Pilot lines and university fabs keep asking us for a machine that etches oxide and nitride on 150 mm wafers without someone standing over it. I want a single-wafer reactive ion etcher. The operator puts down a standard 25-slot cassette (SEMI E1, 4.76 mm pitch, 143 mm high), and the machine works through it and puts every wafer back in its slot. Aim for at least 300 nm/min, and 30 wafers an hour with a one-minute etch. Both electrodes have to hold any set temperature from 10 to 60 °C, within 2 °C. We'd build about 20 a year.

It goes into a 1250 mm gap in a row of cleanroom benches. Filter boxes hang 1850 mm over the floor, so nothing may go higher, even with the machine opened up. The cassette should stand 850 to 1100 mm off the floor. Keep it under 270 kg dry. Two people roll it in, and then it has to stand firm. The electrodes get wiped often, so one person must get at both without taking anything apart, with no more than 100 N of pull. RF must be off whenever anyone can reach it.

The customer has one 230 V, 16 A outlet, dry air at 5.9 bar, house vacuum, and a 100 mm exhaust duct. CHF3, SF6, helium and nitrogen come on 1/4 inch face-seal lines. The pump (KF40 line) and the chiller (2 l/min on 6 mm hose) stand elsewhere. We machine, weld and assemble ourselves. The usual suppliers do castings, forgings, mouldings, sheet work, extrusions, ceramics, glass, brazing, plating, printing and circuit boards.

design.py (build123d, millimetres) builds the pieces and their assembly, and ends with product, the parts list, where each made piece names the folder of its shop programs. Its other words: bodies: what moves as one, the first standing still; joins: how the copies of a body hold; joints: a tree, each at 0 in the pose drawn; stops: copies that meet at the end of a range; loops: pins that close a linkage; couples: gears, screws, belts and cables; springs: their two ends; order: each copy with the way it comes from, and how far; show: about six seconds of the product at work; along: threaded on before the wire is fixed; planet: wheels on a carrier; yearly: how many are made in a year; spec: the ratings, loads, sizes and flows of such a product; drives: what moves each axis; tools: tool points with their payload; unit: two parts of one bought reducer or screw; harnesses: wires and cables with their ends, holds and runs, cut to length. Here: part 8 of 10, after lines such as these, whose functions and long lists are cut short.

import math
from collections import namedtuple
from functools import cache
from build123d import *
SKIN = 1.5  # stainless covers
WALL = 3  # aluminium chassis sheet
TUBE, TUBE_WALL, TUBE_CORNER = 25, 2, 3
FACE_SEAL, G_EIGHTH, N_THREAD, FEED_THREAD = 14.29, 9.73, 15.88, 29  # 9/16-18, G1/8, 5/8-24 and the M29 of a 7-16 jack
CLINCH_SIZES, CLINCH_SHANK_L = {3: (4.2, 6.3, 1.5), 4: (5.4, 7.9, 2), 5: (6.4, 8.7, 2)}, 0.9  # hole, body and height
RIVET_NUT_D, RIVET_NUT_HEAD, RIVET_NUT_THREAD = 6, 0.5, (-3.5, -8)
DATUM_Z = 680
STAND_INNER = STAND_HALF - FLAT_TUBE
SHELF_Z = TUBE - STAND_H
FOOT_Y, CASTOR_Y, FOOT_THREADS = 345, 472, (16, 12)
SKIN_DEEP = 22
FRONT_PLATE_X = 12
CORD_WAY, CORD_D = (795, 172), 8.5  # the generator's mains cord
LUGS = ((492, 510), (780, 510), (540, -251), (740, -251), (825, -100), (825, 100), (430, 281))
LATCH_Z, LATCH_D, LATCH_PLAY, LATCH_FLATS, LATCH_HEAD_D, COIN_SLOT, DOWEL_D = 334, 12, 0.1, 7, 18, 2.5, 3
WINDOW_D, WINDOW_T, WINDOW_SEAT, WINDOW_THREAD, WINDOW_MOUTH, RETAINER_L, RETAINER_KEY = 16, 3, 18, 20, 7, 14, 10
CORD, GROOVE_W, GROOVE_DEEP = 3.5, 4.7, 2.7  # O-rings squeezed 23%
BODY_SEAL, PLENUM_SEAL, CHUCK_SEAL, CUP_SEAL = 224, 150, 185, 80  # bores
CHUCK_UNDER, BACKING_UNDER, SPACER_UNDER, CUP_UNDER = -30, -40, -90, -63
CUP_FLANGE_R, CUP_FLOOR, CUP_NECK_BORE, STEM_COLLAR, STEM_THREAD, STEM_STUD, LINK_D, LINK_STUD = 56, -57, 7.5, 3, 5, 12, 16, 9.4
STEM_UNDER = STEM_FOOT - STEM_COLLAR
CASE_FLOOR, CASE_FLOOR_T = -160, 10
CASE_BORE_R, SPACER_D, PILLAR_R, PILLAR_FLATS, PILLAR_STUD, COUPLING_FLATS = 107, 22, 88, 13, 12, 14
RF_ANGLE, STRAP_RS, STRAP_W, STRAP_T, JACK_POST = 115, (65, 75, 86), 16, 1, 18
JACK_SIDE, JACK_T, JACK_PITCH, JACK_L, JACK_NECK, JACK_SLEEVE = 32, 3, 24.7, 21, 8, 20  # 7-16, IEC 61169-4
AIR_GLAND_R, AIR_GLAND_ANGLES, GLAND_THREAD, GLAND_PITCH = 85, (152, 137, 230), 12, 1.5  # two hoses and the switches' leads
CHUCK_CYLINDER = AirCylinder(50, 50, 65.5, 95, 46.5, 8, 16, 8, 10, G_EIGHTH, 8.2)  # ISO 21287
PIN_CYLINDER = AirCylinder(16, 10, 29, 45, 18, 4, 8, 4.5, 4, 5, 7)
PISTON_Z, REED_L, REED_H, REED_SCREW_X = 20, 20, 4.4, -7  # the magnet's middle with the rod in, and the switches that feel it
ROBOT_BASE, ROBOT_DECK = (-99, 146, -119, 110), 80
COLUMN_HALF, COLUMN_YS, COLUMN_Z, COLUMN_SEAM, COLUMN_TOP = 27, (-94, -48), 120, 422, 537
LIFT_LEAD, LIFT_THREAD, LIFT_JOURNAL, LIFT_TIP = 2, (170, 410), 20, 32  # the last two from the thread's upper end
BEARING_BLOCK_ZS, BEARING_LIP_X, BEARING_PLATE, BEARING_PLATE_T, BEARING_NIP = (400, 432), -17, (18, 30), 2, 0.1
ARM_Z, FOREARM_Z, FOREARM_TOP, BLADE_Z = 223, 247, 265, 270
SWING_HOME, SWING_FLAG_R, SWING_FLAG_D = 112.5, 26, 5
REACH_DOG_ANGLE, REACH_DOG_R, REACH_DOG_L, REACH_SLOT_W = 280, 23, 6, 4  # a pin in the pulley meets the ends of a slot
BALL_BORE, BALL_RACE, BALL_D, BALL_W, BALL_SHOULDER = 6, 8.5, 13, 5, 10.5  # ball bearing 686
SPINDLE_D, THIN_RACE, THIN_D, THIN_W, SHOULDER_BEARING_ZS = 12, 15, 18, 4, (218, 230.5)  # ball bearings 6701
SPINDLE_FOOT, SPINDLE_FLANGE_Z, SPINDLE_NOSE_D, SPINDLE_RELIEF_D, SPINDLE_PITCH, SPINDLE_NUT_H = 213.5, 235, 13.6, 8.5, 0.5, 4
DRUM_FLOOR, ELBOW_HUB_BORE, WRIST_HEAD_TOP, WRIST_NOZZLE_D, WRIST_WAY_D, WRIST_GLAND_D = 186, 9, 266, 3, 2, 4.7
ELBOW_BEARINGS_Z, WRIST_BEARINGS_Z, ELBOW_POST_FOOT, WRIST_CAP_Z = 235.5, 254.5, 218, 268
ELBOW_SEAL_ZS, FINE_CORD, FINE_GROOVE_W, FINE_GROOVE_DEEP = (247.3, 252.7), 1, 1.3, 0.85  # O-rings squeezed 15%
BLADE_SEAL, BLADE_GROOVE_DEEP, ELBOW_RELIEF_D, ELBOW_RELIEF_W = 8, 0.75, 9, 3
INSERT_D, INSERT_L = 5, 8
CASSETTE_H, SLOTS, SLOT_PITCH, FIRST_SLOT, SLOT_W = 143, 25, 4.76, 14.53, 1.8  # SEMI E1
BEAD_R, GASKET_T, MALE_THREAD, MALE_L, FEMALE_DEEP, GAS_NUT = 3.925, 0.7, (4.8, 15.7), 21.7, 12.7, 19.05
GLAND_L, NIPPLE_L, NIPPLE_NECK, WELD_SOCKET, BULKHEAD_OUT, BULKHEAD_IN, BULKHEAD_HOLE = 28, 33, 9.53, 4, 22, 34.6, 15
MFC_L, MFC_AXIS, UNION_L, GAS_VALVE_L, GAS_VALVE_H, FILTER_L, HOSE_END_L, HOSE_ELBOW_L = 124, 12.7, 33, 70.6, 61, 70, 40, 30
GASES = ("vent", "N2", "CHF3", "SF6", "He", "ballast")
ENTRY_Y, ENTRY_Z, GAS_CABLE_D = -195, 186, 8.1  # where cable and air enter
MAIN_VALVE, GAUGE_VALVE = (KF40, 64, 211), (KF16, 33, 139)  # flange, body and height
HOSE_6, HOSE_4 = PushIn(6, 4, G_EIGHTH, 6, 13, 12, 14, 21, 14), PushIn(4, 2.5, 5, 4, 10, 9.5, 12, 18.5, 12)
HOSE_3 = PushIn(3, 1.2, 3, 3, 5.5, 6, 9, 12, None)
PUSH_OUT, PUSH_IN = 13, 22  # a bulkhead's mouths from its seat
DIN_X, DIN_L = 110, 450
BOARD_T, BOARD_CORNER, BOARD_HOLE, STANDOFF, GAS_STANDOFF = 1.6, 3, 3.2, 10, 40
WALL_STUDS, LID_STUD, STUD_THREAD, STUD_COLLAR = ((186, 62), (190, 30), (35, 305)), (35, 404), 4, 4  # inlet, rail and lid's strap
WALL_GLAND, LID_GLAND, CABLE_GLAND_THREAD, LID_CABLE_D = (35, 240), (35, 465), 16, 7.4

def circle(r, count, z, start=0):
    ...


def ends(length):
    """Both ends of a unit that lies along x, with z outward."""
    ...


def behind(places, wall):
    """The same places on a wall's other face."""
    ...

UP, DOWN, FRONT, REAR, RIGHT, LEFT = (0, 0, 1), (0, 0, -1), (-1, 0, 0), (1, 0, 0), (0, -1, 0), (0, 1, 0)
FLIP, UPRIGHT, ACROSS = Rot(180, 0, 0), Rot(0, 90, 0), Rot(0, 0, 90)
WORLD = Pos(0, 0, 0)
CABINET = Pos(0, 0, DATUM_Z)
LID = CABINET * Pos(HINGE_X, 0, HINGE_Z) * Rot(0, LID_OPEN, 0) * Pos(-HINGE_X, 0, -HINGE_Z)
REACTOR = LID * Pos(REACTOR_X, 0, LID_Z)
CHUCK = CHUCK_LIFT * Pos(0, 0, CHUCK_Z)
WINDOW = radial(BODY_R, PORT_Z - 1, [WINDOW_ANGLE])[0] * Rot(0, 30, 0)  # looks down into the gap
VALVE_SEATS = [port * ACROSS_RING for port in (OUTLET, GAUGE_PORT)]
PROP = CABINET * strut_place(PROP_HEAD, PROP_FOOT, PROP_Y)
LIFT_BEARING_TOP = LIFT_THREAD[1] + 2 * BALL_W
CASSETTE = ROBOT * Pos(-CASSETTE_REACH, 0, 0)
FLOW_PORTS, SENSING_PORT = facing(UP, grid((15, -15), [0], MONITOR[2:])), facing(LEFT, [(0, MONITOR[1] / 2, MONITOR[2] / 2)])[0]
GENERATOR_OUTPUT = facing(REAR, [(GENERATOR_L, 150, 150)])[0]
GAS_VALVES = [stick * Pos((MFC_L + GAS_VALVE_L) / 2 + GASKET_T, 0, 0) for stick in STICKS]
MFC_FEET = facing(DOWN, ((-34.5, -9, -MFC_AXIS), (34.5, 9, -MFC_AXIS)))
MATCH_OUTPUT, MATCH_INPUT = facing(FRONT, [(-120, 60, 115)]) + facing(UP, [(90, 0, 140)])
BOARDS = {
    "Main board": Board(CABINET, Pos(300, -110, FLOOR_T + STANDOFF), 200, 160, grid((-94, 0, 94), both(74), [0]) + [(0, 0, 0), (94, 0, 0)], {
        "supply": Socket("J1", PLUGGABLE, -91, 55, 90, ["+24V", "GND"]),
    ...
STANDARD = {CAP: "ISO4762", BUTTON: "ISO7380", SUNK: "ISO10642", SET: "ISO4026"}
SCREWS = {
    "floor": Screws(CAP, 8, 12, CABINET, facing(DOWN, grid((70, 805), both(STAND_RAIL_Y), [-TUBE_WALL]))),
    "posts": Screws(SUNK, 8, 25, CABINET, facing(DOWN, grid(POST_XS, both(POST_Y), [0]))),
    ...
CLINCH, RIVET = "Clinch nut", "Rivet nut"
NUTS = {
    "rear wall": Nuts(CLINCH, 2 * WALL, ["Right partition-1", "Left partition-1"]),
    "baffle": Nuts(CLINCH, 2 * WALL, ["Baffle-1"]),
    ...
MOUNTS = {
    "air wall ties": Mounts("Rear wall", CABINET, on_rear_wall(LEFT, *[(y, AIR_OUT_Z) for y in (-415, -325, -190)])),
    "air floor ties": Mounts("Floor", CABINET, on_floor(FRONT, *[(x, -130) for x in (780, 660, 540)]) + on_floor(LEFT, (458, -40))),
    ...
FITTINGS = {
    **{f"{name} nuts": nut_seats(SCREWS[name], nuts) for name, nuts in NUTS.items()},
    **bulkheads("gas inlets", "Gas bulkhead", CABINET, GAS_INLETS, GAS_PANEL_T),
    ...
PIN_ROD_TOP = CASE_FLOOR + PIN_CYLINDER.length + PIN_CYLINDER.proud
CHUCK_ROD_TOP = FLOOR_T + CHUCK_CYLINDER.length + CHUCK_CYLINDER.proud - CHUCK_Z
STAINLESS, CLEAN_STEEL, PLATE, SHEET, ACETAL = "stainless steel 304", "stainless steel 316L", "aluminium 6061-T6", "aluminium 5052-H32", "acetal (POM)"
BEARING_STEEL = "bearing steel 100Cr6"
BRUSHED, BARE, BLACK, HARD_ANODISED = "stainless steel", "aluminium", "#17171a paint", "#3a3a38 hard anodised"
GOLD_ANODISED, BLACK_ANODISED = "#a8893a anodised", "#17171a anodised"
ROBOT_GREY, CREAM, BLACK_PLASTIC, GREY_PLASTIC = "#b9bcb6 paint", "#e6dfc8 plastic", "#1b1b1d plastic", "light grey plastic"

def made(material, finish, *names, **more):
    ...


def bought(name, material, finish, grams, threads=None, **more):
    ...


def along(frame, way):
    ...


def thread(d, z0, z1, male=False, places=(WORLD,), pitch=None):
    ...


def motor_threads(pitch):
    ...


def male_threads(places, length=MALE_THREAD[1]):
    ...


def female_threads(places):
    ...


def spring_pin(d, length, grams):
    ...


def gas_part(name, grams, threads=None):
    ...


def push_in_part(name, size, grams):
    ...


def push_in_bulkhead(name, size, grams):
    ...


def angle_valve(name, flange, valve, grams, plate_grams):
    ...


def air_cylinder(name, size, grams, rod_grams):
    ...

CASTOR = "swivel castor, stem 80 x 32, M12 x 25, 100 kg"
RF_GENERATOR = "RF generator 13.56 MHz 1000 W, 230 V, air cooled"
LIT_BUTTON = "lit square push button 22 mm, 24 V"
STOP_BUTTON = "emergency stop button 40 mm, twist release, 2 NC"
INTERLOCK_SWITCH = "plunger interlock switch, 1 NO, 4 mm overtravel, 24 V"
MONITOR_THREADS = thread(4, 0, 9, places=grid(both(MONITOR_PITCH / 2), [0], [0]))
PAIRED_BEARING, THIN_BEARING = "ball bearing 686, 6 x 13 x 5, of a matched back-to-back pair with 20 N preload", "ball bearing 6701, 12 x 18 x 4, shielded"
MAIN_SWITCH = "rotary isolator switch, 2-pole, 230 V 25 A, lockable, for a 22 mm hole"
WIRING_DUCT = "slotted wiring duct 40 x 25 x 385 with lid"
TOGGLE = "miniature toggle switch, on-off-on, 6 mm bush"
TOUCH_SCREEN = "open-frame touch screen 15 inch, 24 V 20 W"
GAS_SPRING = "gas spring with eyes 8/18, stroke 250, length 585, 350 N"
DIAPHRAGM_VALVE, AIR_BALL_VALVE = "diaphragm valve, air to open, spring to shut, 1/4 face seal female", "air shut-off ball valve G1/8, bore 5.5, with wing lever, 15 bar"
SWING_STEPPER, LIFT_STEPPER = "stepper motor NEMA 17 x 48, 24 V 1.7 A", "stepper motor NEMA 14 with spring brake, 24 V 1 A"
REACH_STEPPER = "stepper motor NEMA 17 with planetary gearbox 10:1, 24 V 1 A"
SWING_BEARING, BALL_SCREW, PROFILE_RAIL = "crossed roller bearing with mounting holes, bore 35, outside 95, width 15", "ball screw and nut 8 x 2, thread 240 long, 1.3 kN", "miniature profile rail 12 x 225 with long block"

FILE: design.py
PIECES = {
    **made(STAINLESS, BRUSHED, "Stand leg", "Stand top rail", "Stand side rail", "Stand cross rail", "Stand runner", "Stand short runner", "Stand post", "Stand tab",
           "Front post", "Rear post", "Left rear post", "Post plug", "Side rail", "Front rail", "Bay skin", "Middle skin", "Side panel", "Panel clip", "Panel hook", "Deck", "Deck tab",
           "Screen bezel", "Right screen cheek", "Left screen cheek", "Screen back",
           "Lid outer rail", "Lid left rail", "Lid nose rail", "Lid rear rail", "Right wing rail", "Left wing rail", "Lid lug", "Wing infill", "Wing stiffener", "Wing cheek",
           "Hood", "Left hood front", "Right hood front", "Hood back", "Cassette cover", "Instrument panel", "Latch rod", "Latch head", "Foreline", "Foreline flange", "Foreline stand",
           "Foreline clamp", "Service panel", "Gas panel", "Gas duct", "Duct stub", "Elbow spacer", "Wrist post", "Baffle plate", "Bearing retainer", "Screw collar", "Belt eccentric"),
    **made(STAINLESS, BRUSHED, "Elbow post", threads=thread(BALL_BORE, ARM_Z + 0.5, ELBOW_POST_FOOT, True)),
    **made(STAINLESS, BRUSHED, "Shoulder spindle", threads=thread(SPINDLE_D, SHOULDER_BEARING_ZS[0] + 0.5, SPINDLE_FOOT, True, pitch=SPINDLE_PITCH)),
    **made(STAINLESS, BRUSHED, "Foot bar", threads=[t for d, y in zip(FOOT_THREADS, (FOOT_Y, CASTOR_Y)) for t in thread(d, 0, TUBE, places=[(0, STAND_INNER - y, 0)])]),
    **made(STAINLESS, BRUSHED, "Rod coupling", threads=thread(10, CHUCK_ROD_TOP - 3, CHUCK_ROD_TOP - 14, True)),
    **made(PLATE, BARE, "Chuck pillar", threads=thread(6, 2, PILLAR_STUD, True, [(0, 0, SPACER_UNDER - CASE_FLOOR)])),
    **made(PLATE, GOLD_ANODISED, "Floor", "Corner block", "Hinge arm", "Hinge fork", "Hinge block", "Exhaust collar", "Spring foot", "Prop track", "Air block", "Drip tray"),
    **made(SHEET, GOLD_ANODISED, "Left partition", "Rear wall", "Board shelf", "Bay wall", "Gas cover", "Gas bracket", "Breaker hatch"),
    **made(SHEET, BARE, "Right partition", "Baffle", "Rating plate"),
    **made(SHEET, BLACK_ANODISED, "Front plate"),
    **made(PLATE, BARE, "Lid plate", "Strut bracket", "Latch guide", "Latch keeper", "Clamp ring", "Water jacket", "Port stub", "Outlet stub", "Exhaust ring", "Water plate",
           "Closing ring", "Gas pallet", "Controller foot", "Upper electrode", "Gas baffle", "Exhaust cover", "Backing plate", "Chuck case", "Case floor", "Lift bridge",
           "Swing wheel", "Turntable", "Column foot", "Screw bearing block", "Lift motor plate", "Lift carriage", "Drum", "Shoulder pulley",
           "Upper arm plate", "Upper arm", "Elbow hub", "Elbow pulley", "Forearm", "Wrist hub", "Wrist cap", "Blade clamp", "Lacing bar"),
    **made(PLATE, BARE, "Chamber body", threads=thread(WINDOW_THREAD, -WINDOW_MOUTH, 0.5 - RETAINER_L, places=[WINDOW])),
    **made(PLATE, BARE, "Window retainer", threads=thread(WINDOW_THREAD, 2, RETAINER_L, True)),
    **made(PLATE, HARD_ANODISED, "Showerhead", "Chuck", "Blade"),
    **made(SHEET, HARD_ANODISED, "Blade strip"),
    **made(PLATE, BLACK_ANODISED, "Cassette foot", "Cassette post", "Cassette platform", "Aligner post"),
    **made(PLATE, ROBOT_GREY, "Robot base", "Turret", "Column", "Column cap"),
    **made(SHEET, ROBOT_GREY, "Robot hatch", "Low column cover", "Forearm cover"),
    **made(SHEET, "#dcdedb paint", "High column cover"),
    **made(PLATE, "#b8444c anodised", "Prop", "Prop grip"),
    **made(PLATE, "#b39a68 anodised", "Aligner plate"),
    **made("PA12", ROBOT_GREY, "Front tower", "Rear tower"),
    **made(ACETAL, "white plastic", "Aligner block", "Edge guard"),
    **made("ceramic machinable", CREAM, "Chuck spacer", threads=thread(6, 0, -PILLAR_STUD - 1.5, places=[FLIP, Pos(0, 0, BACKING_UNDER - SPACER_UNDER)])),
    **made("PEEK", "#c9b99a plastic", "Pin link", threads=thread(4, PIN_ROD_TOP - 1.4, PIN_ROD_TOP - LINK_STUD, True) + thread(STEM_THREAD, STEM_UNDER, STEM_UNDER - STEM_STUD - 1.2)),
    **made(ACETAL, BLACK_PLASTIC, "Rear locator"),
    **made(ACETAL, "#7a1f24 plastic", "Front locator"),
    **made("ceramic Al2O3", CREAM, "Insulator ring", "Wafer ring"),
    **made("quartz glass", "clear", "Window"),
    **made(CLEAN_STEEL, BRUSHED, "Pin cup", "Lift pin", "Pin spider", "Bellows", "Gas manifold", "Manifold plug", "Vent restrictor", "Process tube", "Ballast tube", "Bleed tube"),
    **made("copper", "silver", "RF strap"),
    **made(CLEAN_STEEL, BRUSHED, "Pin stem", threads=thread(STEM_THREAD, STEM_UNDER - 1.6, STEM_UNDER - STEM_STUD, True)),
    **made("hardened shaft steel", "chrome", "Guide shaft"),
    **made("FR4", "#1f5a34 plastic", *BOARDS),

    "Levelling foot": bought("levelling foot 100, M16 x 105", STAINLESS, BRUSHED, 620, thread(16, 40, DATUM_Z + SHELF_Z - 1, True)),
    "Foot nut": {"bought": "ISO4032 M16"},
    "Castor fork": bought(CASTOR, "zinc steel", "zinc steel", 420, thread(12, 0, 24, True)),
    "Castor wheel": bought(CASTOR, "PA6", "#1d3f9a plastic", 170),
    "Generator": bought(RF_GENERATOR, BARE, "#5b5a3c paint", 24000, thread(N_THREAD, 7, 17, True, [GENERATOR_OUTPUT])),
    "Generator fascia": bought(RF_GENERATOR, BARE, "#1b1f30 paint", 850),
    "Generator display": bought(RF_GENERATOR, "acrylic", "#8e1c20 plastic", 1.3),
    "Generator small display": bought(RF_GENERATOR, "acrylic", "#8e1c20 plastic", 1),
    "Generator blue key": bought(RF_GENERATOR, "acrylic", "#2a86d6 plastic", 2),
    "Generator red key": bought(RF_GENERATOR, "acrylic", "#d8402c plastic", 2),
    "Grommet": bought("rubber grommet 20 x 32 for a 28 hole in 3 sheet", "rubber EPDM", "black rubber", 3.5),
    "Deck grommet": bought("rubber grommet strip for 1.5 sheet, 243 long", "rubber EPDM", "black rubber", 3.5),
    **{f"{CLINCH} M{d}": {"bought": f"CLINCH M{d}", "material": "hardened stainless steel", "finish": BRUSHED} for d in CLINCH_SIZES},
    f"{RIVET} M4": bought("blind rivet nut M4, reduced head, sheet 0.5-3, stainless", STAINLESS, BRUSHED, 1, thread(4, *RIVET_NUT_THREAD)),
    "Long stud": bought("tapped weld stud M4, 8 x 20.5", STAINLESS, BRUSHED, 7, thread(4, SKIN_DEEP - SKIN, SKIN_DEEP - SKIN - 12)),
    "Short stud": bought("tapped weld stud M4, 8 x 10.5", STAINLESS, BRUSHED, 3, thread(4, FRONT_PLATE_X - SKIN, 3)),
    "Panel standoff": bought("male-female hexagon standoff M4 x 16.5 + 6, stainless", STAINLESS, BRUSHED, 5, thread(4, 0, -6, True) + thread(4, 16.5, 8.5)),
    **{name: bought(f"male-female hexagon standoff M3 x {length} + 6, brass", "brass", "brass", grams, thread(3, 0, -6, True) + thread(3, length, length - 6))
       for name, length, grams in (("Board standoff", STANDOFF, 2), ("Long standoff", GAS_STANDOFF, 9))},
    "Lid pad": {"bought": "FOOT 12x2"},
    "Push button": bought(LIT_BUTTON, "PA6", "#8f9094 plastic", 17, thread(22, 0, -14, True)),
    "Button contacts": bought(LIT_BUTTON, "PA6", BLACK_PLASTIC, 30, thread(22, -WALL, -15)),
    "Yellow lens": bought(LIT_BUTTON, "polycarbonate", "#e0bb22 plastic", 2),
    "White lens": bought(LIT_BUTTON, "polycarbonate", "white plastic", 2),
    "Red lens": bought(LIT_BUTTON, "polycarbonate", "#f0301e plastic", 2),
    "Stop button": bought(STOP_BUTTON, "zinc steel", "chrome", 45, thread(22, 0, -14, True)),

    "Stop contacts": bought(STOP_BUTTON, "PA6", BLACK_PLASTIC, 30, thread(22, -WALL, -15)),
    "Stop button head": bought(STOP_BUTTON, "PA6", "#b81e22 plastic", 15),
    "Lid switch": bought("plunger limit switch, 1 NO, 2 mm overtravel, 24 V", "PA6", BLACK_PLASTIC, 20),
    "Latch switch": bought("plunger safety limit switch, 1 NC with positive opening after 1 mm, 4 mm travel, 24 V", "PA6", BLACK_PLASTIC, 20),
    "Flow switch": bought("coolant flow and temperature switch G1/8, opens under 1 l/min or over 75 C, 10 bar, 24 V", STAINLESS, BRUSHED, 260,
                          MONITOR_THREADS + thread(G_EIGHTH, 0, -8, places=FLOW_PORTS)),
    "Exhaust switch": bought("differential air pressure switch, opens under 15 Pa of suction, push-in port 4, 24 V", "PA6", BLACK_PLASTIC, 40, MONITOR_THREADS),
    "Panel switch": bought(INTERLOCK_SWITCH, "PA6", BLACK_PLASTIC, 30),
    "Touch screen": bought(TOUCH_SCREEN, "zinc steel", BLACK, 3400, thread(4, -SKIN, -9.5, places=SCREWS["screen sides"].places)),
    "Screen glass": bought(TOUCH_SCREEN, "glass", "#1fae9e plastic", 200),
    "Screen gasket": bought("self-adhesive foam sealing tape 4 x 1.5", "foam", "black rubber", 1),
    "Screen knob": bought(TOUCH_SCREEN, "ABS", BLACK_PLASTIC, 2),
    "Screen key": bought(TOUCH_SCREEN, "ABS", BLACK_PLASTIC, 0.15),
    "Tuner display": bought("matching network display and keypad 126 x 70, 24 V 3 W", "ABS", "#14161f plastic", 260),
    "Pressure display": bought("panel voltmeter 52 x 22, 24 V 1 W", "ABS", BLACK_PLASTIC, 45),
    "Hour meter": bought("hour meter 52 x 28, 24 V", "ABS", "white plastic", 40),
    "Toggle": bought(TOGGLE, "brass", "chrome", 5, thread(6, -SKIN, 6, True, pitch=0.75)),
    "Toggle nut": bought(TOGGLE, "brass", "chrome", 0.9, thread(6, 0, 2, pitch=0.75)),
    "Panel lamp": bought("panel LED lamp 6 mm, 24 V", "polycarbonate", "#7c1a1a plastic", 2),
    "Hinge bush": bought("flanged composite bush 12 x 14 x 12", "bronze", "bronze", 5),
    "Hinge pin": {"bought": "ISO2338 12x50"},
    "Prop pin": bought("shoulder screw 8 x 16, M6, ISO 7379, 12.9", "alloy steel 42CrMo4", "blackened steel", 13, thread(6, 0, -10, True)),
    "Dowel": {"bought": "ISO2338 3x10", "material": STAINLESS, "finish": BRUSHED},
    "Head pin": spring_pin(DOWEL_D, 10, 0.35),
    "Latch pin": spring_pin(DOWEL_D, 18, 0.6),
    "Latch washer": {"bought": "DIN137 M12"},
    "Gas spring tube": bought(GAS_SPRING, "mild steel S235", "light grey paint", 182),
    "Gas spring rod": bought(GAS_SPRING, "steel C35", "chrome", 134),
    "Shoulder screw": bought("shoulder screw 8 x 10, M6, ISO 7379, 12.9", "alloy steel 42CrMo4", "blackened steel", 11, thread(6, 0, -10, True)),
    "Window seal": {"bought": "ORING 11x1.5", "material": "rubber FKM"},
    **{f"{name} seal": {"bought": f"ORING {bore}x{CORD}", "material": "rubber FKM"} for name, bore in (("Body", BODY_SEAL), ("Plenum", PLENUM_SEAL), ("Chuck", CHUCK_SEAL), ("Cup", CUP_SEAL))},
    "Window washer": bought("PTFE washer 10.5 x 16 x 1", "PTFE", "white plastic", 0.25),
    **angle_valve("Main valve", "KF40", MAIN_VALVE, 630, 150),
    **angle_valve("Gauge valve", "KF16", GAUGE_VALVE, 155, 30),
    "Manometer": bought("capacitance gauge 10 Torr, KF16, 24 V 1 W", CLEAN_STEEL, BRUSHED, 337),
    "Atmosphere switch": bought("atmosphere pressure switch KF16, 24 V", CLEAN_STEEL, BRUSHED, 140),
    "KF40 ring": bought("centering ring KF40, stainless with FKM O-ring", STAINLESS, BRUSHED, 11),
    "Port cap": bought("dust cap KF40, on until the pump line is joined", "LDPE", "white plastic", 4),
    "KF16 ring": bought("centering ring KF16, stainless with FKM O-ring", STAINLESS, BRUSHED, 5),
    "KF40 clamp": bought("KF40 clamp with wing nut", BARE, BARE, 48),
    "KF40 clamp jaw": bought("KF40 clamp with wing nut", BARE, BARE, 32),
    "KF16 clamp": bought("KF16 clamp with wing nut", BARE, BARE, 35),
    "KF16 clamp jaw": bought("KF16 clamp with wing nut", BARE, BARE, 22),
    "Grounding mesh": bought("knitted mesh RF gasket on a silicone sponge core, 4 x 4", "silicone rubber", BRUSHED, 16),
    "RF jack": bought("7-16 flange jack with insulated post, tapped M4, 2.7 kV and 20 A at 13.56 MHz", "brass", "nickel", 110,
                      thread(FEED_THREAD, JACK_NECK, JACK_L, True) + thread(4, 0, 7, places=[(0, 0, -CASE_FLOOR_T - JACK_POST)])),
    **air_cylinder("Pin cylinder", PIN_CYLINDER, 68, 13),
    **air_cylinder("Chuck cylinder", CHUCK_CYLINDER, 695, 133),
    "Ball bush": bought("flanged linear ball bush 16 x 28 x 37", BEARING_STEEL, "steel", 120),
    "Swing motor": bought(SWING_STEPPER, "steel C35", BLACK, 365, motor_threads(31)),
    "Swing motor shaft": bought(SWING_STEPPER, STAINLESS, BRUSHED, 5),
    "Lift motor": bought(LIFT_STEPPER, "steel C35", BLACK, 280, motor_threads(26)),
    "Lift motor shaft": bought(LIFT_STEPPER, STAINLESS, BRUSHED, 4),
    "Reach motor": bought(REACH_STEPPER, "steel C35", BLACK, 415, motor_threads(31)),
    "Reach motor shaft": bought(REACH_STEPPER, STAINLESS, BRUSHED, 16),
    "Swing pinion": bought("timing pulley HTD 3M, 18 teeth, 9 mm belt, bore 5", BARE, BARE, 11, thread(3, 0, -7.5, places=SCREWS["swing pinion"].places)),
    "Swing belt": bought("timing belt HTD 3M, 432 x 9", "rubber", "black rubber", 10),
    "Arm belt": bought("timing belt GT2, 256 x 6", "rubber", "black rubber", 2),
    "Swing bearing outer": bought(SWING_BEARING, BEARING_STEEL, "steel", 371),
    "Swing bearing inner": bought(SWING_BEARING, BEARING_STEEL, "steel", 249, thread(4, 0, -15, places=circle(22.5, 8, ROBOT_DECK))),
    "Lift rail": bought(PROFILE_RAIL, STAINLESS, BRUSHED, 146),
    "Lift rail block": bought(PROFILE_RAIL, STAINLESS, BRUSHED, 54, thread(3, -27, -30.5, places=SCREWS["lift carriage"].places)),
    "Lift screw": bought(BALL_SCREW, BEARING_STEEL, "steel", 95, thread(BALL_BORE, LIFT_BEARING_TOP + BEARING_PLATE_T, LIFT_THREAD[1] + LIFT_JOURNAL, True, pitch=0.5)),
    "Lock nut": bought("bearing lock nut M6 x 0.5, 10 across flats", "steel C35", "steel", 2, thread(BALL_BORE, 0, 5, pitch=0.5)),
    "Lift nut": bought(BALL_SCREW, BEARING_STEEL, "steel", 19),
    "Lift coupling": bought("bellows coupling 16 x 23, bores 4 and 5", BARE, BARE, 9, thread(3, 0, -5.5, places=SCREWS["lift coupling"].places)),
    "Bearing inner": {"bought": "BEARING 686"},
    "Bearing outer": {"bought": "BEARING 686"},
    "Idler bearing": {"bought": "BEARING 686"},
    "Paired bearing inner": bought(PAIRED_BEARING, BEARING_STEEL, "steel", 0.9),
    "Paired bearing outer": bought(PAIRED_BEARING, BEARING_STEEL, "steel", 1.8),
    "Shoulder bearing inner": bought(THIN_BEARING, BEARING_STEEL, "steel", 1.4),
    "Shoulder bearing outer": bought(THIN_BEARING, BEARING_STEEL, "steel", 1.7),
    "Spindle nut": bought("self-locking bearing nut M12 x 0.5, 15 across flats", STAINLESS, BRUSHED, 2.2, thread(SPINDLE_D, 0, -SPINDLE_NUT_H, pitch=SPINDLE_PITCH)),
    "Elbow nut": {"bought": "ISO4035 M6", "material": STAINLESS, "finish": BRUSHED},
    **{f"{name} seal": {"bought": f"ORING {bore}x{FINE_CORD}", "material": "rubber FKM"} for name, bore in (("Elbow", BALL_BORE), ("Wrist", WRIST_NOZZLE_D), ("Blade", BLADE_SEAL))},
    "Swing flag": spring_pin(SWING_FLAG_D, 16, 1.5),
    "Swing dog": spring_pin(SWING_FLAG_D, 16, 1.5),
    "Reach dog": spring_pin(DOWEL_D, REACH_DOG_L, 0.2),
    "Tower insert": {"bought": f"INSERT M4x{INSERT_L}"},
    "Motor washer": bought("wide washer ISO 7093, 3.2 x 9 x 0.8", STAINLESS, BRUSHED, 0.35),
    "Axis sensor": bought("flat inductive sensor 28 x 10 x 6, sensing at its end, 2.5 mm on all metals, 24 V PNP, with lead", "PA6", BLACK_PLASTIC, 4),
    "Suction valve": bought("3/2 vacuum solenoid valve with filter and vacuum switch, push-in ports 4 and 3, 24 V 1 W", "PA6", BLACK_PLASTIC, 85,
                            thread(3, -8, -17, places=SCREWS["suction valve"].places) + thread(3, -2.5, -8, places=SCREWS["tower top"].places)),
    "Suction elbow": push_in_part("swivelling push-in elbow", HOSE_3, 3),
    "Suction connector": push_in_part("straight push-in fitting", HOSE_3, 2),
    "Cassette": bought("wafer cassette 150 mm, 25 slots", "polypropylene", "#1f5fd0 plastic", 330, prop=True),
    "Wafer": bought("silicon wafer 150 mm", "silicon", "#2a2c36 paint", 27, prop=True),
    "Flow controller": gas_part("mass flow controller, 1/4 face seal, 124 long, 24 V 4 W", 736, male_threads(ends(MFC_L)) + thread(4, 0, -8, places=MFC_FEET)),
    "Gas union": gas_part("face seal union 1/4, female both ends", 62, female_threads(ends(UNION_L))),
    "Gas filter": gas_part("in-line gas filter, 1/4 face seal female", 120, female_threads(ends(FILTER_L))),
    "Gas valve": gas_part(DIAPHRAGM_VALVE, 270, female_threads(ends(GAS_VALVE_L)) + thread(HOSE_4.port, GAS_VALVE_H, GAS_VALVE_H - 6)),
    "Gas valve stem": gas_part(DIAPHRAGM_VALVE, 10),
    "Gas bulkhead": gas_part("face seal bulkhead union 1/4, male both ends", 66, male_threads([Pos(0, 0, BULKHEAD_OUT)]) + male_threads(behind([WORLD], BULKHEAD_IN), BULKHEAD_IN)),
    "Gas bulkhead nut": gas_part("bulkhead jam nut 9/16-18", 6, thread(FACE_SEAL, 0, 5)),
    "Gas nipple": gas_part("face seal male weld body 1/4, neck 9.53", 29, male_threads([WORLD])),
    "Gas connector": gas_part("face seal male connector 1/4 to G1/8, with FKM seal", 27, male_threads([WORLD]) + thread(G_EIGHTH, -MALE_L, -MALE_L - HOSE_6.stud, True)),
    "Gas gland": gas_part("face seal weld gland 1/4 with captive female nut, butt end 6.35", 33, female_threads([WORLD])),
    "Gas gasket": gas_part("metal seal gasket 1/4 face seal", 0.5),
    "Gas cap": gas_part("face seal cap 1/4, on until the gas line is joined", 28, female_threads([FLIP])),
    "Gas hose end": gas_part("straight end of a braided hose, 1/4 face seal female", 50, female_threads([FLIP])),
    "Gas hose elbow": gas_part("elbow end of a braided hose, 1/4 face seal female", 72, female_threads([FLIP])),
    **push_in_bulkhead("Water bulkhead", HOSE_6, 30),
    **push_in_bulkhead("Air bulkhead", HOSE_4, 22),
    "Water connector": push_in_part("straight push-in fitting", HOSE_6, 15),
    "Air connector": push_in_part("straight push-in fitting", HOSE_4, 8),
    "Large elbow": push_in_part("swivelling push-in elbow", HOSE_6, 24),
    "Small elbow": push_in_part("swivelling push-in elbow", HOSE_4, 13),
    "Chuck throttle": push_in_part("meter-out speed control elbow", HOSE_6, 30),
    "Pin throttle": push_in_part("meter-out speed control elbow", HOSE_4, 15),
    **{name: bought(f"nylon cable gland M12 x 1.5, closed on {size.d} mm", "PA6", GREY_PLASTIC, 3, thread(GLAND_THREAD, 0, -8, True, pitch=GLAND_PITCH))
       for name, size in (("Water gland", HOSE_6), ("Air gland", HOSE_4))},
    "Tie mount": bought("self-adhesive cable tie mount 19 x 19", "PA6", BLACK_PLASTIC, 0.7),
    "Pilot manifold": bought("solenoid pilot manifold, six 3/2 valves, 24 V 0.5 W each", BARE, BARE, 210),
    "Air cock": bought(AIR_BALL_VALVE, "brass", "nickel", 45, thread(G_EIGHTH, 0, -7, True) + thread(G_EIGHTH, 32, 24.5)),
    "Air cock lever": bought(AIR_BALL_VALVE, BARE, "#c85a1e paint", 9),
    "Air plug": bought("quick coupling plug G1/8 with check valve, ISO 6150 B", "brass", "nickel", 28, thread(G_EIGHTH, 0, -7, True)),
    "Air gauge": bought("pressure gauge 40 mm, 0 to 10 bar, G1/8 below", "brass", "brass", 65, thread(G_EIGHTH, 0, -7, True)),
    "Din rail": bought(f"DIN rail 35 x 7.5 x {DIN_L}", "zinc steel", "zinc steel", 152),
    "Mains inlet": bought("appliance inlet IEC 60320 C20 with mains filter, 250 V 16 A", "PA6", BLACK_PLASTIC, 70),
    "Isolator": bought(MAIN_SWITCH, "PA6", GREY_PLASTIC, 95, thread(22, -WALL, -15)),
    "Isolator handle": bought(MAIN_SWITCH, "PA6", "#b81e22 plastic", 35, thread(22, 0, -14, True)),
    "Breaker": bought("circuit breaker 2-pole C16 230 V with 30 mA residual-current trip, type A", "PA6", GREY_PLASTIC, 200),
    "Contactor": bought("contactor 3-pole 18 A with 1 NO, coil 24 V 5 W with suppressor", "PA6", GREY_PLASTIC, 254),
    "Power supply": bought("DIN rail power supply 230 V to 24 V 240 W", BARE, BARE, 1000),
    "Stepper driver": bought("DIN rail stepper driver 24 V 2 A, with brake output", "PA6", BLACK_PLASTIC, 150),
    "Fuse block": bought("DIN rail distribution module 24 V, three outlets with electronic fuses that reset at power-on: 8, 3 and 2 A", "PA6", GREY_PLASTIC, 160),
    "Terminal": bought("DIN rail earth terminal 4 mm2", "PA6", "#8fb52c plastic", 14),
    "End stop": bought("DIN rail end stop 8 mm", "PA6", GREY_PLASTIC, 8),
    "Trunking": bought(WIRING_DUCT, "PVC", GREY_PLASTIC, 70),
    "Trunking lid": bought(WIRING_DUCT, "PVC", GREY_PLASTIC, 42),
    "Earth stud": bought("earth stud M4 with toothed washer and nut", "brass", "brass", 4, thread(STUD_THREAD, 0, -WALL - STUD_COLLAR - 1, True)),
    "Earth stud nut": bought("nut M4 with captive toothed washer", STAINLESS, BRUSHED, 0.9, thread(STUD_THREAD, 0, STUD_COLLAR)),
    **{name: bought(f"nylon cable gland M16 x 1.5, closed on {d} mm", "PA6", GREY_PLASTIC, 5, thread(CABLE_GLAND_THREAD, 0, -8, True, pitch=GLAND_PITCH))
       for name, d in (("Cable gland", LID_CABLE_D), ("Cord gland", CORD_D), ("Box gland", GAS_CABLE_D))},
    "Cable gland nut": bought("nylon lock nut M16 x 1.5", "PA6", GREY_PLASTIC, 0.6, thread(CABLE_GLAND_THREAD, 0, 4, pitch=GLAND_PITCH)),
    "Ribbon clip": bought("self-adhesive hinged clip for 40-way flat cable", "PA6", GREY_PLASTIC, 5),
    "Light sensor": bought("flat reflex light sensor 28 x 10 x 6, background suppressed beyond 30 mm, 24 V PNP, with lead", "PA6", BLACK_PLASTIC, 4),
    "Cylinder switch": bought("reed switch for a cylinder's T-slot, 24 V, with leads", "PA6", BLACK_PLASTIC, 0.8, thread(3, 0.2, REED_H, places=[(REED_SCREW_X, 0, 0)])),
    "Computer": bought("fanless industrial computer, 24 V 40 W", BARE, BLACK, 2200),
    "Valve manifold": bought("solenoid valve manifold, four stations, pilot check valves on one, 24 V 1 W each", BARE, BARE, 620),
    "Matching network": bought("automatic RF matching network 13.56 MHz 1000 W, 24 V 30 W", BARE, BARE, 4500,
                               thread(N_THREAD, 7, 17, True, [MATCH_INPUT]) + thread(FEED_THREAD, JACK_NECK, JACK_L, True, [MATCH_OUTPUT])),
    "Feed plug": bought("7-16 crimp plug for RG393, right angle, 2.7 kV and 20 A at 13.56 MHz", "brass", "nickel", 150, thread(FEED_THREAD, 0, -11)),
    "N plug": bought("N crimp plug 50 ohm for RG400, straight", "brass", "nickel", 32, thread(N_THREAD, -1.5, -9)),
    "N elbow plug": bought("N crimp plug 50 ohm for RG400, right angle", "brass", "nickel", 45, thread(N_THREAD, -1.5, -9)),
    **{f"{kind} M{d}x{length}": {"bought": f"{STANDARD[kind]} M{d}x{length}", "material": STAINLESS, "finish": BRUSHED} for kind, d, length, *_ in SCREWS.values() if kind in STANDARD},
    "Vented screw M4x60": bought("vented socket cap screw M4 x 60, A4, for vacuum", CLEAN_STEEL, BRUSHED, 6.6, thread(4, 0, -60, True)),
}


# ---------------------------------------------------------------- bodies and joins

def one(*names):
    return [f"{name}-1" for name in names]


def each(name, last, first=1):
    return [f"{name}-{k}" for k in range(first, last + 1)]


def screws(*names):
    """The copies in these sets of screws."""
    found, counted = {}, {}
    for name, s in SCREWS.items():
        before = counted.get(s[:3], 0)
        counted[s[:3]] = before + len(s.places)
        found[name] = each(f"{s.kind} M{s.d}x{s.length}", counted[s[:3]], before + 1)
    return [copy for name in names for copy in found[name]]


def fittings(*names):
    """The copies in these sets of fittings."""
    found, counted = {}, {}
    for name, f in FITTINGS.items():
        before = counted.get(f.piece, 0)
        counted[f.piece] = before + len(f.places)
        found[name] = each(f.piece, counted[f.piece], before + 1)
    return [copy for name in names for copy in found[name]]


def fitted(name, k):
    return FITTINGS[name].frame * FITTINGS[name].places[k]


def carried(*frames):
    """The screws and fittings that are placed in these frames."""
    return [copy for table, listed in ((SCREWS, screws), (FITTINGS, fittings))
            for copy in listed(*[name for name, entry in table.items() if any(entry.frame is frame for frame in frames)])]


def joined(how, first, others):
    return [[other, first, how] for other in others]


def paired(how, firsts, seconds):
    return [[a, b, how] for a, b in zip(firsts, seconds)]


NUT_SEATS = [(copy, nuts.hosts[k * len(nuts.hosts) // len(SCREWS[name].places)], nuts.kind, fitted(f"{name} nuts", k))
             for name, nuts in NUTS.items() for k, copy in enumerate(fittings(f"{name} nuts"))]
LONG_RAILS, REAR_POSTS = one("Lid outer rail", "Lid left rail"), one("Rear post", "Left rear post")
PANEL_PARTS = one("Tuner display", "Pressure display") + each("Hour meter", 2) + each("Panel lamp", 3)
DIN_DEVICES = each("Terminal", 4) + one("Breaker", "Contactor", "Power supply", "Fuse block") + each("Stepper driver", 3) + each("End stop", 2)
TENSIONERS = [[f"Belt eccentric-{k}", f"Idler bearing-{k}"] for k in (1, 2)]
Valve = namedtuple("Valve", "body case stem frame newtons")  # what the air gives beyond the spring
VALVES = {
    "main": Valve("lid", "Main valve-1", "Main valve plate-1", REACTOR * VALVE_SEATS[0], 400),
    "gauge": Valve("lid", "Gauge valve-1", "Gauge valve plate-1", REACTOR * VALVE_SEATS[1], 120),
    **{gas: Valve("frame", f"Gas valve-{k + 1}", f"Gas valve stem-{k + 1}", CABINET * GAS_VALVES[k], 100) for k, gas in enumerate(GASES)},
}
BODIES = {
    "frame": one("Floor"),
    "lid": one("Lid plate", "Cassette cover", "Lid rear rail", "Right wing rail", "Left wing rail", "Wing infill", "Wing stiffener", "Wing cheek", "Hood", "Left hood front", "Right hood front", "Hood back",
               "Bay wall", "Instrument panel", "Strut bracket", "Latch keeper", "Clamp ring", "Insulator ring", "Chamber body", "Water jacket", "Outlet stub",
               "Window seal", "Window", "Window retainer", "Exhaust ring", "Showerhead", "Water plate", "Upper electrode", "Gas baffle", "Exhaust cover",
               "Main valve", "Gauge valve", "Manometer", "Atmosphere switch", "Foreline", "Foreline stand", "Foreline clamp", "Bleed tube", "Gas union",
               "Service panel", "Closing ring", "Plenum seal", "Window washer", "Panel board", "Port cap") + each("Hinge bush", 4) + each("Dowel", 2) + each("Board standoff", 18, 15)
           + [copy for name in ("Lid nose rail", "Hinge arm", "Foreline flange", "Shoulder screw", "Port stub", "KF40 ring", "KF40 clamp", "KF40 clamp jaw") for copy in each(name, 2)]
           + [copy for name in ("Body seal", "KF16 ring", "KF16 clamp", "KF16 clamp jaw", "Toggle", "Toggle nut") for copy in each(name, 3)] + each("Lid lug", len(LUGS)) + PANEL_PARTS
           + LONG_RAILS + carried(LID, REACTOR),
    "prop": one("Prop", "Prop grip", "Prop pin"),
    "spring tube": one("Gas spring tube"),
    "spring rod": one("Gas spring rod"),
    "latch": one("Latch rod", "Latch head", "Head pin", "Latch pin"),
    "air lever": one("Air cock lever"),
    **{f"{name} stem": [valve.stem] for name, valve in VALVES.items()},
    "chuck": one("Chuck", "Backing plate", "Wafer ring", "Chuck seal", "Chuck case", "Grounding mesh", "Case floor", "Pin cup", "Cup seal", "Bellows",
                 "Pin cylinder", "Rod coupling", "Chuck cylinder rod", "RF jack", "RF strap") + each("Guide shaft", 2) + each("Chuck pillar", 3) + each("Chuck spacer", 3) + carried(CHUCK),
    "pins": one("Pin spider", "Pin stem", "Pin link", "Pin cylinder rod") + each("Lift pin", 3) + screws("pin spider"),
    "swing rotor": one("Swing motor shaft", "Swing pinion") + screws("swing pinion"),
    "column": one("Column", "Swing wheel", "Swing flag", "Swing dog", "Swing bearing inner", "Turntable", "Turret", "Column foot", "Screw bearing block", "Lift motor plate", "Column cap",
                  "Low column cover", "High column cover", "Lift rail", "Lift motor", "Bearing retainer") + each("Bearing outer", 3) + fittings("column ties", "turret tie", "lift sensors")
              + screws("turntable", "swing wheel", "turret", "column foot", "column blocks", "lift rail", "lift motor", "low column cover", "high column cover", "lift sensors", "bearing retainer"),
    "lift rotor": one("Lift screw", "Screw collar", "Lock nut", "Lift coupling", "Lift motor shaft") + each("Bearing inner", 3) + screws("lift coupling"),
    "carriage": one("Lift carriage", "Lift rail block", "Lift nut", "Drum", "Reach motor", "Shoulder pulley", "Reach dog") + fittings("carriage inlet", "carriage outlet", "reach sensor")
                + each("Shoulder bearing outer", 2) + screws("lift carriage", "lift nut", "reach motor", "drum", "reach sensor"),
    "upper arm": one("Upper arm", "Upper arm plate", "Reach motor shaft", "Arm belt", "Elbow post", "Elbow pulley", "Elbow spacer", "Elbow nut") + each("Elbow seal", 2)
                 + one("Shoulder spindle", "Spindle nut") + each("Shoulder bearing inner", 2) + each("Paired bearing inner", 2)
                 + fittings("arm inlet") + screws("upper arm", "shoulder spindle", "arm clamp", "arm eccentric") + TENSIONERS[0],
    "forearm": one("Forearm", "Forearm cover", "Elbow hub", "Wrist post") + ["Arm belt-2"] + each("Paired bearing outer", 2) + each("Paired bearing inner", 4, 3)
               + screws("forearm", "elbow hub", "wrist post", "forearm eccentric") + TENSIONERS[1],
    "blade": one("Blade", "Blade strip", "Blade clamp", "Wrist hub", "Wrist cap", "Wrist seal", "Blade seal", "Wafer") + each("Paired bearing outer", 4, 3) + screws("blade"),
}

JOINS = [
    *[[nut, host, "press" if kind == CLINCH else "crimp"] for nut, host, kind, _ in NUT_SEATS],

    *joined("weld", "Stand cross rail-1", each("Stand leg", 2) + each("Stand runner", 3) + each("Foot bar", 2) + each("Stand tab", 2)),
    *joined("weld", "Stand cross rail-2", each("Stand leg", 4, 3) + each("Stand runner", 3) + each("Foot bar", 4, 3)),
    *joined("weld", "Stand cross rail-3", each("Stand leg", 2) + ["Stand side rail-3"]),
    *joined("weld", "Stand cross rail-4", each("Stand leg", 4, 3) + ["Stand side rail-3"]),
    *paired("weld", each("Stand side rail", 2) * 2, each("Stand leg", 4)),
    *paired("weld", each("Stand side rail", 2) * 2, each("Foot bar", 4)),
    *paired("weld", each("Stand top rail", 2) * 2, each("Stand leg", 4)),
    *joined("weld", "Stand short runner-1", ["Foot bar-1", "Foot bar-3"]),
    *joined("weld", "Stand runner-1", each("Stand post", 2)),
    *joined("weld", "Stand side rail-3", each("Stand post", 2)),
    *joined("weld", "Stand post-3", one("Stand side rail", "Stand top rail")),
    *paired("rests", ["Generator-1"] * 3, ["Stand runner-3", "Stand short runner-1", "Foot bar-1"]),

    *paired("weld", each("Post plug", 4), each("Front post", 2) + REAR_POSTS),
    *paired("weld", each("Side rail", 2) * 2, each("Front post", 2) + REAR_POSTS),
    *joined("weld", "Front rail-1", each("Front post", 2)),
    *joined("weld", "Bay skin-1", each("Long stud", 4)),
    *joined("weld", "Bay skin-2", each("Long stud", 8, 5)),
    *joined("weld", "Middle skin-1", each("Short stud", 4)),
    ["Rating plate-1", "Middle skin-1", "glue"],
    *paired("weld", each("Panel hook", 2), each("Side panel", 2)),
    *joined("weld", "Deck-1", each("Deck tab", 4)),
    *joined("glue", "Front rail-1", each("Lid pad", 2)),
    *joined("weld", "Screen bezel-1", one("Right screen cheek", "Left screen cheek")),
    ["Screen gasket-1", "Screen bezel-1", "glue"],
    *joined("snap", "Din rail-1", DIN_DEVICES),

    *joined("weld", "Lid rear rail-1", LONG_RAILS + one("Right wing rail") + each("Lid lug", 6, 5)),
    *paired("weld", each("Lid nose rail", 2) * 2, LONG_RAILS + one("Right wing rail", "Left wing rail")),
    *joined("weld", "Lid left rail-1", each("Lid lug", 2) + one("Wing infill")),
    *joined("weld", "Right wing rail-1", each("Lid lug", 4, 3)),
    ["Wing cheek-1", "Wing stiffener-1", "weld"],
    *joined("weld", "Left wing rail-1", ["Lid lug-7", "Wing infill-1"]),
    *joined("weld", "Hood-1", one("Left hood front", "Right hood front")),
    ["Cassette cover-1", "Right hood front-1", "weld"],
    *joined("snap", "Instrument panel-1", PANEL_PARTS),
    *paired("press", each("Hinge bush", 4), each("Hinge arm", 2) * 2),  # sold 0.03 to 0.07 over their H7 seats, and drawn as they sit
    *paired("press", one("Latch pin", "Head pin", "Head pin"), one("Latch rod", "Latch rod", "Latch head")),
    ["Prop grip-1", "Prop-1", "glue"],

    *joined("weld", "Chamber body-1", one("Water jacket") + each("Port stub", 2)),
    ["Outlet stub-1", "Exhaust cover-1", "braze"],
    ["Closing ring-1", "Water plate-1", "braze"],
    *joined("braze", "Upper electrode-1", one("Gas baffle", "Water plate")),
    *joined("press", "Showerhead-1", each("Dowel", 2)),  # m6 in H7, a light drive fit, shut in by the water plate
    *joined("weld", "Foreline-1", each("Foreline flange", 2) + fittings("bleed nipple")),
    ["Port cap-1", "Foreline flange-2", "snap"],
    *joined("weld", "Bleed tube-1", fittings("bleed inlet gland", "bleed outlet gland")),
    *[join for half in ("clamp", "clamp jaw") for join in (
        *paired("clamp", each(f"KF40 {half}", 2) * 2, one("Outlet stub", "Main valve", "Main valve", "Foreline flange")),
        *paired("clamp", each(f"KF16 {half}", 3) * 2, ["Port stub-1", "Gauge valve-1", "Port stub-2", *one("Gauge valve", "Manometer", "Atmosphere switch")]))],

    # The gas lines are TIG welded with argon inside, the butts orbitally.
    *joined("weld", "Gas manifold-1", fittings("manifold nipples") + one("Manifold plug", "Process tube", "Ballast tube")),
    *paired("weld", fittings("outlet glands"), one("Process tube", "Ballast tube")),
    *joined("weld", "Vent restrictor-1", fittings("restrictor nipples")),
    *joined("weld", "Duct stub-1", one("Gas panel", "Gas duct")),
    *[join for name, mounts in MOUNTS.items() for join in joined("glue", f"{mounts.host}-1", fittings(name))],
    *joined("glue", "Right partition-1", fittings("ribbon clips")),
    ["Trunking lid-1", "Trunking-1", "snap"],
    ["Backing plate-1", "Chuck-1", "braze"],
    *joined("rests", "Chuck-1", one("Wafer ring", "Chuck seal")),
    ["Grounding mesh-1", "Chuck case-1", "glue"],
    ["Bellows-1", "Pin cup-1", "weld"],  # its other end is welded to the stem's lip; that seam moves with the pins, and stands under "springs"
    *joined("press", "Pin spider-1", each("Lift pin", 3)),

    *joined("press", "Lift screw-1", each("Bearing inner", 3)),  # the journals are ground to k5, and drawn at their nominal size
    *paired("glue", each("Bearing outer", 3), ["Column foot-1"] + ["Screw bearing block-1"] * 2),  # retaining compound
    *paired("glue", each("Idler bearing", 2), each("Belt eccentric", 2)),  # retaining compound
    ["Shoulder bearing inner-2", "Shoulder spindle-1", "glue"],  # retaining compound; the lower ring slides, for the preload
    *paired("press", one("Elbow pulley", "Swing flag", "Swing dog", "Reach dog", "Wrist post"), one("Elbow post", "Swing wheel", "Swing wheel", "Shoulder pulley", "Forearm")),
    *joined("press", "Front tower-1", fittings("front inserts")),
    *joined("press", "Rear tower-1", fittings("rear inserts")),  # knurled, pressed in hot
    *joined("glue", "Blade-1", one("Blade strip", "Blade clamp")),
    *paired("rests", ["Cassette-1"] * 2, one("Front locator", "Rear locator")),
    ["Wafer-1", "Blade-1", "rests"],
    *joined("rests", "Cassette-1", each("Wafer", SLOTS, 2)),
]


# ---------------------------------------------------------------- order of assembly

def put(names, way, travel, frame=WORLD):
    """One step for each copy; a list within the list goes in together."""
    return [{"put": [name] if isinstance(name, str) else name, "from": along(frame, way), "travel": travel} for name in names]


def screw_in(*names, clear=1, beside=None):
    """Each screw starts so far clear of its hole, or comes there from beside."""
    steps = []
    for name in names:
        s = SCREWS[name]
        for copy, place in zip(screws(name), s.places):
            if beside:
                steps.append({"put": [copy], "path": [along(s.frame * place, (0, 0, s.length + clear)), beside]})
            else:
                steps += put([copy], UP, s.length + clear, s.frame * place)
    return steps


def lift_nut_screws_in():
    """Each comes in at the column's open side, and goes round the ball screw."""
    s = SCREWS["lift nut"]
    return [{"put": [copy], "path": [along(s.frame, move) for move in ((0, 0, s.length + 1), (0, place.position.Y, 0), (-2 * COLUMN_HALF, 0, 0))]}
            for copy, place in zip(screws("lift nut"), s.places)]


def fit_in(*names, travel=15):
    """Each fitting comes along its own axis."""
    return [step for name in names for copy, place in zip(fittings(name), FITTINGS[name].places) for step in put([copy], UP, travel, FITTINGS[name].frame * place)]


def fit_through(*names):
    """Each bulkhead through its wall, then its nut."""
    return [step for name in names for step in fit_in(name, f"{name} nuts", travel=PUSH_IN + 3)]


def stick_on(*hosts):
    """The tie mounts of these pieces."""
    return fit_in(*[name for name, mounts in MOUNTS.items() if mounts.host in hosts])


def in_place(how, names):
    return [{"put": [name], "in_place": how} for name in names]


def group(name, first, *steps):
    return [{"group": name, "steps": [{"put": first}] + [step for several in steps for step in several]}]


def nuts_into(*hosts):
    return [step for nut, host, _, seat in NUT_SEATS if host in hosts for step in put([nut], UP, 10, seat)]


def clinched(*names):
    """Sheets as they come from the press, with their nuts."""
    return [f"@{name} with nuts" for name in names]


def flange_on(unit, size, joints, k, travel=20):
    """The centring ring, the unit and both halves of the clamp at the k-th joint of that size."""
    joint = REACTOR * joints[k - 1]
    return put([f"{size} ring-{k}", unit], UP, travel, joint) + put([f"{size} clamp jaw-{k}"], RIGHT, 35, joint) + put([f"{size} clamp-{k}"], LEFT, 35, joint)


def bearings(*numbers, kind="Bearing"):
    return [[f"{kind} inner-{k}", f"{kind} outer-{k}"] for k in numbers]


CLINCH_ORDER = [step for sheet in one("Right partition", "Left partition", "Rear wall", "Baffle", "Front plate", "Foreline stand") + each("Gas bracket", 2) + each("Deck tab", 4)
                for step in group(f"{sheet} with nuts", [sheet], nuts_into(sheet))]

STAND_ORDER = group(
    "stand", ["Stand cross rail-1"],
    put(each("Stand runner", 3) + ["Stand cross rail-2"] + each("Foot bar", 4) + one("Stand short runner") + each("Stand leg", 4) + each("Stand side rail", 2)
        + each("Stand post", 3) + each("Stand cross rail", 4, 3) + each("Stand top rail", 2) + ["Stand side rail-3"], UP, 600),
    put(each("Stand tab", 2), FRONT, 20),
    put([[f"Castor fork-{k}", f"Castor wheel-{k}"] for k in range(1, 5)] + each("Foot nut", 4) + each("Levelling foot", 4), DOWN, 60))

CHASSIS_ORDER = group(
    "frame", one("Front rail"),
    put(each("Front post", 2), DOWN, 40), put(each("Side rail", 2), UP, 40), put(REAR_POSTS + each("Post plug", 4), DOWN, 40), nuts_into("Front post-1", *REAR_POSTS),
    put(each("Panel standoff", 2), RIGHT, 10), put(each("Panel standoff", 4, 3), LEFT, 10), put(each("Lid pad", 2), UP, 10)
) + group(
    "chuck lift", one("Chuck cylinder", "Chuck cylinder rod"),
    fit_in("chuck air"), put(fittings("chuck switches"), UP, 90), screw_in("chuck switches"),
    put(one("Lift bridge") + each("Ball bush", 2), UP, 50), screw_in("bridge", "ball bushes")
) + group(
    "air inlet", one("Air block"),
    put([one("Air cock", "Air cock lever"), "Air plug-1"], DOWN, 15), put(one("Air gauge"), UP, 15), fit_in("pilot air")
) + group(
    "prop", one("Prop"), put(one("Prop grip"), FRONT, 200, PROP), put(one("Prop track", "Prop pin"), RIGHT, 40)
) + group(
    "latch rod", one("Latch rod"), put(one("Latch head"), FRONT, 20), put(one("Head pin"), UP, 15))

CHUCK_ORDER = group(
    "pin lift", one("Pin cup"),
    put(one("Bellows", "Pin stem"), DOWN, 50), put(one("Pin spider") + each("Lift pin", 3) + one("Cup seal"), UP, 70), screw_in("pin spider")
) + group(
    "case floor", one("Case floor"),
    put(one("Rod coupling") + each("Guide shaft", 2), DOWN, 20), screw_in("rod coupling", "guide shafts"),
    put([one("Pin cylinder", "Pin cylinder rod")], UP, 20), screw_in("pin cylinder"), put(fittings("pin switches"), UP, 40), screw_in("pin switches"),
    fit_in("pin air", "water glands", "air glands", travel=10),
    put(one("RF jack"), DOWN, 30), screw_in("rf jack"), fit_in("chuck plug")
) + group(
    "chuck", one("Chuck"),
    put(one("Backing plate"), DOWN, 20), fit_in("chuck water"), put(["@pin lift"], DOWN, 70), screw_in("pin cup", "chuck spacer"),
    put(each("Chuck spacer", 3) + each("Chuck pillar", 3) + one("RF strap"), DOWN, 30), screw_in("strap top"), put(["Pin link-1", "@case floor"], DOWN, 60), screw_in("chuck pillars", "strap foot"),
    put(one("Chuck case"), UP, 180), screw_in("case bottom"),
    put(one("Grounding mesh", "Chuck seal", "Wafer ring"), UP, 30))

ROBOT_ORDER = group(
    "screw bearings", one("Screw bearing block"), put(bearings(2, 3) + one("Bearing retainer"), UP, 25), screw_in("bearing retainer")
) + group(
    # The screw stands with its far end on the anvil, and a sleeve presses each bearing on by its inner ring.
    "lift screw", one("Lift screw", "Lift nut"), put(bearings(1), DOWN, 15), put(["@screw bearings", "Screw collar-1", "Lock nut-1"], UP, 50)
) + group(
    "lift motor", one("Lift motor plate"), put([one("Lift motor", "Lift motor shaft")], UP, 30), screw_in("lift motor")
) + group(
    "shoulder", one("Shoulder pulley"),
    put(bearings(2, kind="Shoulder bearing") + one("Shoulder spindle"), UP, 30), put(bearings(1, kind="Shoulder bearing") + one("Spindle nut"), DOWN, 15)
) + group(
    "carriage", one("Lift carriage"),
    put([one("Reach motor", "Reach motor shaft")], DOWN, 70), put(["@shoulder", "Reach dog-1"], UP, 35), screw_in("reach motor"), put(one("Drum"), DOWN, 70), screw_in("drum"),
    fit_in("carriage inlet", "reach sensor"), screw_in("reach sensor")
) + group(
    "wrist", one("Wrist hub"), put(bearings(3, 4, kind="Paired bearing"), UP, 15)
) + group(
    "elbow hub", one("Elbow hub"), put(bearings(1, 2, kind="Paired bearing"), UP, 15)
) + group(
    "elbow post", one("Elbow post"), put(one("Elbow pulley"), UP, 10), in_place("opened", each("Elbow seal", 2))
) + group(
    "blade", one("Blade"), put(one("Blade strip", "Blade clamp"), UP, 5)
) + group(
    "arm idler", ["Belt eccentric-1"], put(["Idler bearing-1"], DOWN, 10)
) + group(
    "forearm idler", ["Belt eccentric-2"], put(["Idler bearing-2"], UP, 10)
) + group(
    "forearm", one("Forearm"), put(["@wrist", "Wrist post-1", "@forearm idler"], UP, 50), screw_in("wrist post", clear=14)
) + group(
    "upper arm", one("Upper arm"), put(["@arm idler"], DOWN, 30), screw_in("arm eccentric", clear=19)
) + group(
    "column", one("Column"), fit_in("lift sensors"), screw_in("lift sensors"),
    put([one("Lift rail", "Lift rail block")], FRONT, 60), [{**screw_in("lift rail")[0], "aside": {"Lift rail block-1": [0, 0, 30]}}], screw_in("lift rail")[1:],
    put(["Column foot-1", "@carriage"], FRONT, 70), screw_in("lift carriage"), put(["@lift screw"], UP, 380), lift_nut_screws_in(),
    put(["Lift coupling-1", "@lift motor", "Column cap-1"], UP, 140), screw_in("column blocks", "lift coupling"),
    put(one("Turret"), DOWN, 40), screw_in("column foot"), stick_on("Column", "Turret")
) + group(
    "swing wheel", one("Swing wheel"), put(one("Swing flag", "Swing dog"), UP, 10)
) + group(
    "front tower", one("Front tower"), fit_in("front inserts")
) + group(
    "rear tower", one("Rear tower"), fit_in("rear inserts")
) + group(
    "robot", one("Robot base"),
    put([one("Swing bearing outer", "Swing bearing inner"), one("Swing motor", "Swing motor shaft"), "Suction valve-1"], UP, 60), fit_in("motor washers", "swing sensor", travel=45),
    screw_in("swing bearing", "swing motor", "suction valve", "swing sensor", "swing stops"),
    put(one("Turntable"), UP, 70), screw_in("turntable"), put(["@swing wheel", "Swing pinion-1"], DOWN, 50), screw_in("swing wheel", "swing pinion"), in_place("wound", one("Swing belt")),
    put(["@column"], UP, 100), screw_in("turret", clear=32), stick_on("Robot base"),
    put(one("Low column cover", "High column cover"), FRONT, 20), screw_in("low column cover", "high column cover"),
    put(["@front tower", "@rear tower"], UP, 90), screw_in("front tower", "rear tower", "tower skirt", "tower top"), put(one("Robot hatch"), RIGHT, 10), screw_in("robot hatch"),
    # The arm is built up from its plate, so that each belt is laid and timed in the open.
    put(["Upper arm plate-1", "Elbow spacer-1", "@elbow hub"], UP, 40), in_place("wound", ["Arm belt-1"]),
    put(["@upper arm"], UP, 40), screw_in("shoulder spindle", "upper arm"), screw_in("arm clamp", clear=19),
    put(["@forearm"], UP, 40), screw_in("elbow hub"), put(["@elbow post"], UP, 50), put(one("Elbow nut"), DOWN, 20), fit_in("carriage outlet", "arm inlet"),
    in_place("wound", ["Arm belt-2"]), screw_in("forearm eccentric", clear=10), put(one("Forearm cover"), UP, 20), screw_in("forearm"),
    put(["Wrist cap-1", "Wrist seal-1", "Blade seal-1", "@blade"], UP, 20), screw_in("blade"))

STATIONS_ORDER = group(
    "cassette stand", one("Cassette post"),
    put(one("Cassette foot"), DOWN, 10), put(one("Cassette platform"), UP, 10), screw_in("cassette post low", "cassette post high"),
    put(one("Front locator", "Rear locator"), UP, 10), screw_in("locators"), fit_in("cassette sensor"), screw_in("cassette sensor"), stick_on("Cassette post")
) + group(
    "aligner", one("Aligner plate"),
    put(each("Aligner block", 4), UP, 50), screw_in("aligner blocks"), fit_in("aligner sensor"), screw_in("aligner sensor"),
    put(each("Aligner post", 4) + one("Board shelf"), DOWN, 130), screw_in("aligner posts high", "aligner posts low"),
    put(each("Board standoff", 14, 9) + one("Interface board"), UP, 10), screw_in("interface board"), stick_on("Board shelf")
) + group(
    "loaded cassette", one("Cassette"), put(each("Wafer", SLOTS, 2), REAR, 155, CASSETTE))
